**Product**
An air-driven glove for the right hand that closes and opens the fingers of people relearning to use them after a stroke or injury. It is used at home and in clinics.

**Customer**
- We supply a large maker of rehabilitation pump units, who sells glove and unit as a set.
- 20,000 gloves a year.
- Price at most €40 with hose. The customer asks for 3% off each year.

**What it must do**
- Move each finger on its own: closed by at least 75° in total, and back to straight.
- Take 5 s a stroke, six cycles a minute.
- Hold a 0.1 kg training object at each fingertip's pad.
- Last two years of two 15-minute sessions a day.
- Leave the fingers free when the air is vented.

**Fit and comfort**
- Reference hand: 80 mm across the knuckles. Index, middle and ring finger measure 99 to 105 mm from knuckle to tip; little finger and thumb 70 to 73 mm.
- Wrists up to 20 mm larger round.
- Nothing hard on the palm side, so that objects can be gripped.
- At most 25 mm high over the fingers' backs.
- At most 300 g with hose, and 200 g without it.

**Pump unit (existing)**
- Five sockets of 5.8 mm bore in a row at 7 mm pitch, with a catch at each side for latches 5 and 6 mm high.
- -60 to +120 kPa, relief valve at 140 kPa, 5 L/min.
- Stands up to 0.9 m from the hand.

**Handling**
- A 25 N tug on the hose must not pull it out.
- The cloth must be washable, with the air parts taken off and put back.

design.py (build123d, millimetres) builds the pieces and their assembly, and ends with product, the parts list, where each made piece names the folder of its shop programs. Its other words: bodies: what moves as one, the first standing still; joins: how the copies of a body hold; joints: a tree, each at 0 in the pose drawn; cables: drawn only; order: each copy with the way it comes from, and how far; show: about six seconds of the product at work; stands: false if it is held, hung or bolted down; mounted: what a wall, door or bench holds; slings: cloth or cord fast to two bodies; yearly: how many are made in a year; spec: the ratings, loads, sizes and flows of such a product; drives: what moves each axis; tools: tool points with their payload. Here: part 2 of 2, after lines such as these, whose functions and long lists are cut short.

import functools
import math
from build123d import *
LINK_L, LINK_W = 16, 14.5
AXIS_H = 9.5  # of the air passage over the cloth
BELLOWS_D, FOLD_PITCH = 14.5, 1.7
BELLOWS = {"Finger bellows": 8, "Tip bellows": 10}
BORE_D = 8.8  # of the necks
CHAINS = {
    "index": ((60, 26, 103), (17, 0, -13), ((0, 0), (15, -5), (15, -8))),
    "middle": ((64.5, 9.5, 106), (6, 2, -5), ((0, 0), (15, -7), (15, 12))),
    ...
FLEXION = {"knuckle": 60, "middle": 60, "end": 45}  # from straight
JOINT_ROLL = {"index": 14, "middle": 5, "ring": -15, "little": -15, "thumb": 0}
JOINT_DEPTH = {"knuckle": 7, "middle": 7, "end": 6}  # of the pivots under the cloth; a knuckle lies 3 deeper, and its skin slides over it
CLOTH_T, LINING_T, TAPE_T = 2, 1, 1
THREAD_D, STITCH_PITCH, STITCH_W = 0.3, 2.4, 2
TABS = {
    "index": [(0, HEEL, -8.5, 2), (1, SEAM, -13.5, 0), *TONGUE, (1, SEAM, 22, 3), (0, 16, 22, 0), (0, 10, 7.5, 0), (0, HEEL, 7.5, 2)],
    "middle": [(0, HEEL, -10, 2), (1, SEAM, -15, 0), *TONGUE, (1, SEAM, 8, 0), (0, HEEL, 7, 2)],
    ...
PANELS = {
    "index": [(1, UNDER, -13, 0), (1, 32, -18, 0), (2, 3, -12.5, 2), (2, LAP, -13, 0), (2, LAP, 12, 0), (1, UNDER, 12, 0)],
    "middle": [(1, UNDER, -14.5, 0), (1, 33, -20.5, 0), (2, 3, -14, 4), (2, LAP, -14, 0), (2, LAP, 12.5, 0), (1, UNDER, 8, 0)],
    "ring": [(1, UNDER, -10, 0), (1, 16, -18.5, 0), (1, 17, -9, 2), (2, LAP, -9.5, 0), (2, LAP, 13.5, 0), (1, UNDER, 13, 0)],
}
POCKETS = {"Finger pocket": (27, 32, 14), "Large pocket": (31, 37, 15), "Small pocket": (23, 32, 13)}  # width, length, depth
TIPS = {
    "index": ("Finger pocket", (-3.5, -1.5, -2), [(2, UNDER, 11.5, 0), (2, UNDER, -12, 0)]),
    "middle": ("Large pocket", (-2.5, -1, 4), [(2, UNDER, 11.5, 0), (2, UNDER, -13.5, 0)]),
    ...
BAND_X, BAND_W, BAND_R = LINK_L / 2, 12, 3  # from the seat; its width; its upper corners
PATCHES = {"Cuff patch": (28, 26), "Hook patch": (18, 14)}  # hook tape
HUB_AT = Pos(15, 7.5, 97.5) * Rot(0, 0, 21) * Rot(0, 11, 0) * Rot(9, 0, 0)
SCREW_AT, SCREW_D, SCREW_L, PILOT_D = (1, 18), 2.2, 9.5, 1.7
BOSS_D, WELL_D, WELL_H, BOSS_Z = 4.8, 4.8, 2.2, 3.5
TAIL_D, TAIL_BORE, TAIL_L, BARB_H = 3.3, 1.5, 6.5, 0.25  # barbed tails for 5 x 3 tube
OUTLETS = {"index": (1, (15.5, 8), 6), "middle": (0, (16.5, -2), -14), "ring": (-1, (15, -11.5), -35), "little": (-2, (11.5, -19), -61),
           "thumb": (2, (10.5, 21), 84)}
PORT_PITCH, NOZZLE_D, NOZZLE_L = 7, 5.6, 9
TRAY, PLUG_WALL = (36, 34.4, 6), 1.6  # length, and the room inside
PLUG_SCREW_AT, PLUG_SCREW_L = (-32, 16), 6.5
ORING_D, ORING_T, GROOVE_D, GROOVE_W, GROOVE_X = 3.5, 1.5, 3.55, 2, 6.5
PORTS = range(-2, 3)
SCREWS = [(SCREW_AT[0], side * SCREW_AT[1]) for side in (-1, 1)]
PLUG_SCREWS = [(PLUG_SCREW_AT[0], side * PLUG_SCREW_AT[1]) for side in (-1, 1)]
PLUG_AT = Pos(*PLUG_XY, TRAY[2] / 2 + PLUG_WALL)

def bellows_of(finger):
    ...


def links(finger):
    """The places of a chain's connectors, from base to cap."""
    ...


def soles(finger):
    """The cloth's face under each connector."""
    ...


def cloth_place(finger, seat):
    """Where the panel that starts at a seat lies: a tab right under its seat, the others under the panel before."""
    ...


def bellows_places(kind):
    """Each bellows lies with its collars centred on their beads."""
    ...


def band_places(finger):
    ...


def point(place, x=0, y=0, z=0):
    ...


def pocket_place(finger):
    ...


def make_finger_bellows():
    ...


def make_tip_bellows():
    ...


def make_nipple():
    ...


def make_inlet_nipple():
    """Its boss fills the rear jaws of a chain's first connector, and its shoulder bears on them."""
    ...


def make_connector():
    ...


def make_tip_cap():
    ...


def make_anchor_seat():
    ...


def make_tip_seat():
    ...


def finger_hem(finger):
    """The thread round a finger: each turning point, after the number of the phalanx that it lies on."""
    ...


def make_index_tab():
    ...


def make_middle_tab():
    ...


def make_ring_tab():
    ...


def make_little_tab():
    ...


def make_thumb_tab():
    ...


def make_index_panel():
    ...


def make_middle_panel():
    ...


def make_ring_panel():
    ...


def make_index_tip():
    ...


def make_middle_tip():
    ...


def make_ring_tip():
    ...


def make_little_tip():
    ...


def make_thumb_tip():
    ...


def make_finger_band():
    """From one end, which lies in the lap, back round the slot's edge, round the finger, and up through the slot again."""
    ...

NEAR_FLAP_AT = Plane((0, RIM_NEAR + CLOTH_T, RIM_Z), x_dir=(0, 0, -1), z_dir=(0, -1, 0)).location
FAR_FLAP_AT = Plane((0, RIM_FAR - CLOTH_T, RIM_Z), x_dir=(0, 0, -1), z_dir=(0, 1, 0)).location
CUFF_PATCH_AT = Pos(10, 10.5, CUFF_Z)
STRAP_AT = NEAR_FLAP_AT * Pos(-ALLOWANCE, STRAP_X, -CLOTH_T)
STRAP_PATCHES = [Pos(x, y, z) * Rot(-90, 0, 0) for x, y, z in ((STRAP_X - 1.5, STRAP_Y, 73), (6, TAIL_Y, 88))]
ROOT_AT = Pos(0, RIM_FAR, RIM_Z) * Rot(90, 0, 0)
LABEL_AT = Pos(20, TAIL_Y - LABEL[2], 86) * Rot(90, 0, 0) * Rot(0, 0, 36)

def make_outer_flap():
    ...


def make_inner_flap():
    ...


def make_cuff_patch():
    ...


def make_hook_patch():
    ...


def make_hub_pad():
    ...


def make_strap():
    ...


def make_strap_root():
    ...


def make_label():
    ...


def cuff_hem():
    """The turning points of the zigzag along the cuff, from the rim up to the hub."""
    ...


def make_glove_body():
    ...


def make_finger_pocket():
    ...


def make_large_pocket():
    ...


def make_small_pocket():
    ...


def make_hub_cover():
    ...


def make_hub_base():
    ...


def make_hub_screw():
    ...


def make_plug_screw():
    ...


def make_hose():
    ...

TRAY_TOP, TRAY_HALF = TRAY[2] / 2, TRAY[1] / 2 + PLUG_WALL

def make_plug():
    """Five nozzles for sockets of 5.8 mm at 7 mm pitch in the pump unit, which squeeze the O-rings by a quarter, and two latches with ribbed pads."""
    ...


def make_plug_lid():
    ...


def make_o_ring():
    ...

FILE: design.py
if __name__ == "__main__":
    anchor_seat, tip_seat, connector, cap = make_anchor_seat(), make_tip_seat(), make_connector(), make_tip_cap()
    finger_bellows, tip_bellows, nipple, inlet = make_finger_bellows(), make_tip_bellows(), make_nipple(), make_inlet_nipple()
    finger_pocket, large_pocket, band = make_finger_pocket(), make_large_pocket(), make_finger_band()
    patch, hub_screw, plug_screw, o_ring = make_hook_patch(), make_hub_screw(), make_plug_screw(), make_o_ring()
    assembly = Compound(children=[
        Pos() * make_glove_body(),  # Glove body-1
        NEAR_FLAP_AT * make_outer_flap(),  # Outer flap-1
        FAR_FLAP_AT * make_inner_flap(),  # Inner flap-1
        CUFF_PATCH_AT * make_cuff_patch(),  # Cuff patch-1
        *[place * patch for place in STRAP_PATCHES],  # Hook patch
        ROOT_AT * make_strap_root(),  # Strap root-1
        STRAP_AT * make_strap(),  # Strap-1
        LABEL_AT * make_label(),  # Label-1
        cloth_place("index", 0) * make_index_tab(),  # Index tab-1
        cloth_place("middle", 0) * make_middle_tab(),  # Middle tab-1
        cloth_place("ring", 0) * make_ring_tab(),  # Ring tab-1
        cloth_place("little", 0) * make_little_tab(),  # Little tab-1
        cloth_place("thumb", 0) * make_thumb_tab(),  # Thumb tab-1
        cloth_place("index", 1) * make_index_panel(),  # Index panel-1
        cloth_place("middle", 1) * make_middle_panel(),  # Middle panel-1
        cloth_place("ring", 1) * make_ring_panel(),  # Ring panel-1
        cloth_place("index", 2) * make_index_tip(),  # Index tip-1
        cloth_place("middle", 2) * make_middle_tip(),  # Middle tip-1
        cloth_place("ring", 2) * make_ring_tip(),  # Ring tip-1
        cloth_place("little", 1) * make_little_tip(),  # Little tip-1
        cloth_place("thumb", 1) * make_thumb_tip(),  # Thumb tip-1
        *[place * band for f in CHAINS for place in band_places(f)],  # Finger band
        *[pocket_place(f) * finger_pocket for f in TIPS if TIPS[f][0] == "Finger pocket"],  # Finger pocket
        *[pocket_place(f) * large_pocket for f in TIPS if TIPS[f][0] == "Large pocket"],  # Large pocket
        pocket_place("little") * make_small_pocket(),  # Small pocket-1
        *[place * anchor_seat for f in CHAINS for place in soles(f)[:-1]],  # Anchor seat
        *[soles(f)[-1] * tip_seat for f in CHAINS],  # Tip seat
        *[links(f)[0] * inlet for f in CHAINS],  # Inlet nipple
        *[place * nipple for f in CHAINS for place in links(f)[1:-1]],  # Nipple
        *[place * finger_bellows for place in bellows_places("Finger bellows")],  # Finger bellows
        *[place * tip_bellows for place in bellows_places("Tip bellows")],  # Tip bellows
        *[place * connector for f in CHAINS for place in links(f)[:-1]],  # Connector
        *[links(f)[-1] * cap for f in CHAINS],  # Tip cap
        HUB_AT * make_hub_pad(),  # Hub pad-1
        HUB_AT * make_hub_base(),  # Hub base-1
        HUB_AT * make_hub_cover(),  # Hub cover-1
        *[HUB_AT * Pos(x, y, WELL_H) * Rot(180, 0, 0) * hub_screw for x, y in SCREWS],  # Hub screw
        Pos() * make_hose(),  # Hose-1
        PLUG_AT * make_plug(),  # Plug-1
        PLUG_AT * make_plug_lid(),  # Plug lid-1
        *[PLUG_AT * Pos(x, y, TRAY_TOP + PLUG_WALL) * plug_screw for x, y in PLUG_SCREWS],  # Plug screw
        *[PLUG_AT * Pos(GROOVE_X, k * PORT_PITCH, 0) * Rot(0, 90, 0) * o_ring for k in PORTS],  # O-ring
    ])


# ---- The product
def made(name, material, finish):
    return name, {"folder": name.lower().replace(" ", "_"), "material": material, "finish": finish}


LOOP, BLACK, BLUE, HOOKS = "#1b1b1b loop-faced fabric", "#1b1b1b fabric", "#2f66d8 fabric", "#1b1b1b hook tape fabric"
PIECES = dict([
    *[made(name, "fabric", LOOP) for name in ("Glove body", "Outer flap", "Inner flap", "Strap root")],
    # The fingers' backs are neoprene foam between two faces of knit, which is named by its rubber
    *[made(f"{f.title()} tab", "rubber CR", BLACK) for f in TABS],
    *[made(name, "rubber CR", BLUE) for name in [f"{f.title()} panel" for f in PANELS] + [f"{f.title()} tip" for f in TIPS]],
    *[made(name, "fabric", BLUE) for name in ("Strap", *POCKETS)],
    ("Finger band", {"bought": f"knitted elastic tape {BAND_W} x {LINING_T}, cut to length", "material": "fabric", "finish": BLUE}),
    *[made(name, "fabric", HOOKS) for name in (*PATCHES, "Hub pad")],
    made("Label", "fabric", "#d8d0c4 fabric"),
    *[made(name, "acetal (POM)", "black plastic") for name in ("Anchor seat", "Tip seat", "Connector", "Tip cap", "Nipple", "Inlet nipple", "Plug")],
    *[made(name, "ABS", "black plastic") for name in ("Hub base", "Hub cover", "Plug lid")],
    *[made(name, "silicone", "black rubber") for name in BELLOWS],
    ("Hose", {"bought": "five-bore polyurethane ribbon hose, 5 x (5 x 3), 85 Shore A, 1.2 m, split at both ends", "material": "TPU", "finish": "black rubber"}),
    ("Hub screw", {"bought": f"TAPPING {SCREW_D}x{SCREW_L}"}),
    ("Plug screw", {"bought": f"TAPPING {SCREW_D}x{PLUG_SCREW_L}"}),
    ("O-ring", {"bought": f"ORING {ORING_D}x{ORING_T}"}),
])

COUNTS = {}


def next_copy(piece):
    COUNTS[piece] = COUNTS.get(piece, 0) + 1
    return f"{piece}-{COUNTS[piece]}"


def put(copy, place, way=(0, 0, 1), travel=20):
    """A step of assembly: the copy comes from that way, as seen from that place."""
    return {"put": [copy], "from": [round(v, 4) for v in point(place, *way) - place.position], "travel": travel}


def xyz(vector):
    return [round(v, 3) for v in vector]


def thread(finish, spots):
    return {"d": THREAD_D, "finish": finish, "through": [[body, xyz(spot)] for body, spot in spots]}


# A bellows works at 120 kPa, and the relief valve opens at 140 kPa. Its thrust returns through the cloth, which sets the lever.
# It is rated by the push on its mean diameter, of which its own spring takes more as it lengthens.
# It stays in line at a finger's working bend of 30 degrees a joint, and bows against a finger that is held straighter.
# Beyond that bend the cloth stretches and slides on the skin.
LEVER = AXIS_H + CLOTH_T / 2
TORQUE_PER_KPA = math.pi * ((BELLOWS_D + BORE_D) / 4) ** 2 * LEVER / 1e6
STROKE_SECONDS = 5

bodies = {"hand": []}
joins = [["Outer flap-1", "Glove body-1", "sew"], ["Inner flap-1", "Glove body-1", "sew"], ["Cuff patch-1", "Outer flap-1", "sew"],
         ["Strap root-1", "Glove body-1", "sew"], ["Strap-1", "Outer flap-1", "sew"], ["Hook patch-1", "Strap-1", "sew"], ["Hook patch-2", "Strap-1", "sew"],
         ["Label-1", "Strap-1", "sew"], ["Hub pad-1", "Hub base-1", "glue"], ["Hose-1", "Plug-1", "press"]]
joints, slings, drives, tools, flows = [], [], [], [], []
threads = [thread("#303030 fabric", [("hand", spot) for spot in cuff_hem()])]
sewing, chains = [], []
for finger, (_, _, bends) in CHAINS.items():
    name, places, seated, kinds = finger.title(), links(finger), soles(finger), bellows_of(finger)
    seats = [*[next_copy("Anchor seat") for _ in kinds], next_copy("Tip seat")]
    hoods = [*[next_copy("Connector") for _ in kinds], next_copy("Tip cap")]
    nipples = [next_copy("Inlet nipple"), *[next_copy("Nipple") for _ in kinds[1:]]]
    folds, bands = [next_copy(kind) for kind in kinds], [next_copy("Finger band") for _ in kinds[1:]]
    cloths = [f"{name} {piece}-1" for piece in (("tab", "panel", "tip") if finger in PANELS else ("tab", "tip"))]
    pocket_copy, wrap = next_copy(TIPS[finger][0]), "Inner flap-1" if finger == "thumb" else "Glove body-1"
    bones = ["hand"] + [f"{finger} phalanx {k + 1}" for k in range(len(kinds))]
    chain = []
    for k, knuckle in enumerate(list(FLEXION)[:len(kinds)]):
        joint, stroke = f"{finger} {knuckle}", bends[k][0] + FLEXION[knuckle]
        bodies[bones[k]] += [nipples[k], folds[k]]
        bodies[bones[k + 1]] = [seats[k + 1], hoods[k + 1], cloths[k], (bands + [pocket_copy])[k]]
        depth = -CLOTH_T - JOINT_DEPTH[knuckle]
        centre = (point(seated[k], LINK_L, 0, depth) + point(seated[k + 1], 0, 0, depth)) / 2
        axis, torque = Plane(seated[k] * Rot(JOINT_ROLL[finger], 0, 0)).y_dir, TORQUE_PER_KPA * math.cos(math.radians(JOINT_ROLL[finger]))
        joints.append({"name": joint, "type": "hinge", "on": bones[k], "moves": bones[k + 1], "at": xyz(centre), "axis": xyz(axis),
                       "range": [0, stroke], "flexes": cloths[k]})
        slings.append([folds[k], bones[k], bones[k + 1]])
        # The bellows of one finger share an air line and move together, so that the 13 drives are five channels
        drives.append({"joint": joint, "by": [folds[k], cloths[k]], "rated": round(120 * torque, 2), "peak": round(140 * torque, 2),
                       "speed": stroke / STROKE_SECONDS})
        joins += [[folds[k], other, "press"] for other in nipples[k:k + 2]]
        joins += [[cloths[k], other, "sew"] for other in (([wrap] + cloths)[k], seats[k + 1])]
        chain += [put(nipples[k], places[k], (1, 0, 0), 8), put(folds[k], places[k], (1, 0, 0), 8)]
    joins += [[seat_copy, hood_copy, "snap"] for seat_copy, hood_copy in zip(seats, hoods)]
    joins += [[band, cloth, "sew"] for k, band in enumerate(bands) for cloth in cloths[k:k + 2]]
    joins += [[seats[0], cloths[0], "sew"], [pocket_copy, cloths[-1], "sew"], ["Hose-1", nipples[0], "press"]]
    threads.append(thread("#26386e fabric", [(bones[k], spot) for k, spot in finger_hem(finger)]))
    tools.append({"on": pocket_copy, "at": xyz(point(pocket_place(finger), LINK_L, 0, -POCKETS[TIPS[finger][0]][2] / 2)), "payload_kg": 0.1})
    flows.append({"of": "air", "bar": 1.2, "in": xyz(point(PLUG_AT, PLUG_WALL + NOZZLE_L - 1, -OUTLETS[finger][0] * PORT_PITCH)),
                  "out": xyz(point(places[-1], -3)), "bore": TAIL_BORE})
    sewing += [put(cloths[0], seated[0])] + [put(copy, place, (1, 0, -1)) for copy, place in zip(cloths[1:], seated[1:])]
    sewing += [{"put": [band], "in_place": "threaded"} for band in bands]
    sewing += [put(copy, place) for copy, place in zip(seats, seated)] + [put(pocket_copy, seated[-1], (0, 0, -1), 8)]
    # Each chain is put together in the open, laid in its seats, and shut in by its connectors.
    chains += [{"group": f"{finger} chain", "steps": [{"put": [nipples[0]]}, *chain[1:]]}, put(f"@{finger} chain", places[0]),
               *[put(copy, place) for copy, place in zip(hoods, places)]]

order = [
    # All sewing is done before any air part goes on.
    {"put": ["Glove body-1"]}, put("Inner flap-1", Pos(), (0, 0, -1)), put("Strap root-1", ROOT_AT, (0, 0, -1)),
    {"group": "flap", "steps": [{"put": ["Outer flap-1"]}, put("Cuff patch-1", Pos())]}, put("@flap", Pos(), (0, 0, -1)),
    {"group": "strap", "steps": [{"put": ["Strap-1"]}, *[put(f"Hook patch-{k + 1}", place, (0, 0, -1), 5) for k, place in enumerate(STRAP_PATCHES)],
                                 put("Label-1", LABEL_AT, travel=5)]},
    put("@strap", Pos(), (1, 0, 0), 100), *sewing, *chains,
    # Plug and hub are closed on the hose away from the glove. The hub is then pressed on, and each tube is pushed onto its chain's tail.
    {"group": "hose", "steps": [
        {"put": ["Hose-1"]}, put("Plug-1", PLUG_AT, (1, 0, 0), 40), put("Plug lid-1", PLUG_AT), put("Plug screw-1", PLUG_AT), put("Plug screw-2", PLUG_AT),
        *[put(f"O-ring-{k + 1}", PLUG_AT, (1, 0, 0), 8) for k in range(len(PORTS))],
        put("Hub base-1", HUB_AT, (0, 0, -1), 10), put("Hub cover-1", HUB_AT),
        *[put(copy, HUB_AT, (0, 0, -1), 10) for copy in ("Hub screw-1", "Hub screw-2", "Hub pad-1")]]},
    {"put": ["@hose"], "path": [[-7, 0, 1.5], [0, 0, 8], [-200, 0, 0]]},
]


def curl(**shares):
    """Each named finger at that share of its stroke; the others open."""
    return {j["name"]: round(j["range"][1] * shares.get(j["name"].split()[0], 0)) for j in joints}


product = {
    "name": "Pneumatic hand rehabilitation glove",
    "yearly": 20000,
    "pieces": PIECES,
    "bodies": bodies,
    "joins": joins,
    "joints": joints,
    "slings": slings,
    "drives": drives,
    "tools": tools,
    # The glove has no wire, board or sensor; its supply is air. The pump unit is a controller in a case of its own
    # Rail: 12 V, 2 A from an adapter to the unit, for a diaphragm pump, two reversing valves, five finger valves and a pressure sensor.
    # Air: -60 to +120 kPa, relief at 140 kPa. Each finger valve feeds one port of the plug, one bore of the hose and one chain.
    # Stop key: cuts pump and valves; a normally open vent valve then opens all five channels to the room.
    "cables": threads,
    "order": order,
    "show": [{"move": curl(index=0.64, middle=0.62, ring=0.6, little=0.38, thumb=0.75), "seconds": 2}, {"move": curl(), "seconds": 1.5},
             {"move": curl(index=0.55, thumb=0.3), "seconds": 1.5}, {"move": curl(), "seconds": 1}],
    "stands": False,
    "mounted": ["Glove body-1"],  # it is worn on a hand, not bolted down
    "spec": {"grams": 260, "flows": flows, "loads": [{"in": f"{piece}-1", "bar": 1.4} for piece in (*BELLOWS, "Nipple", "Inlet nipple")]},
}
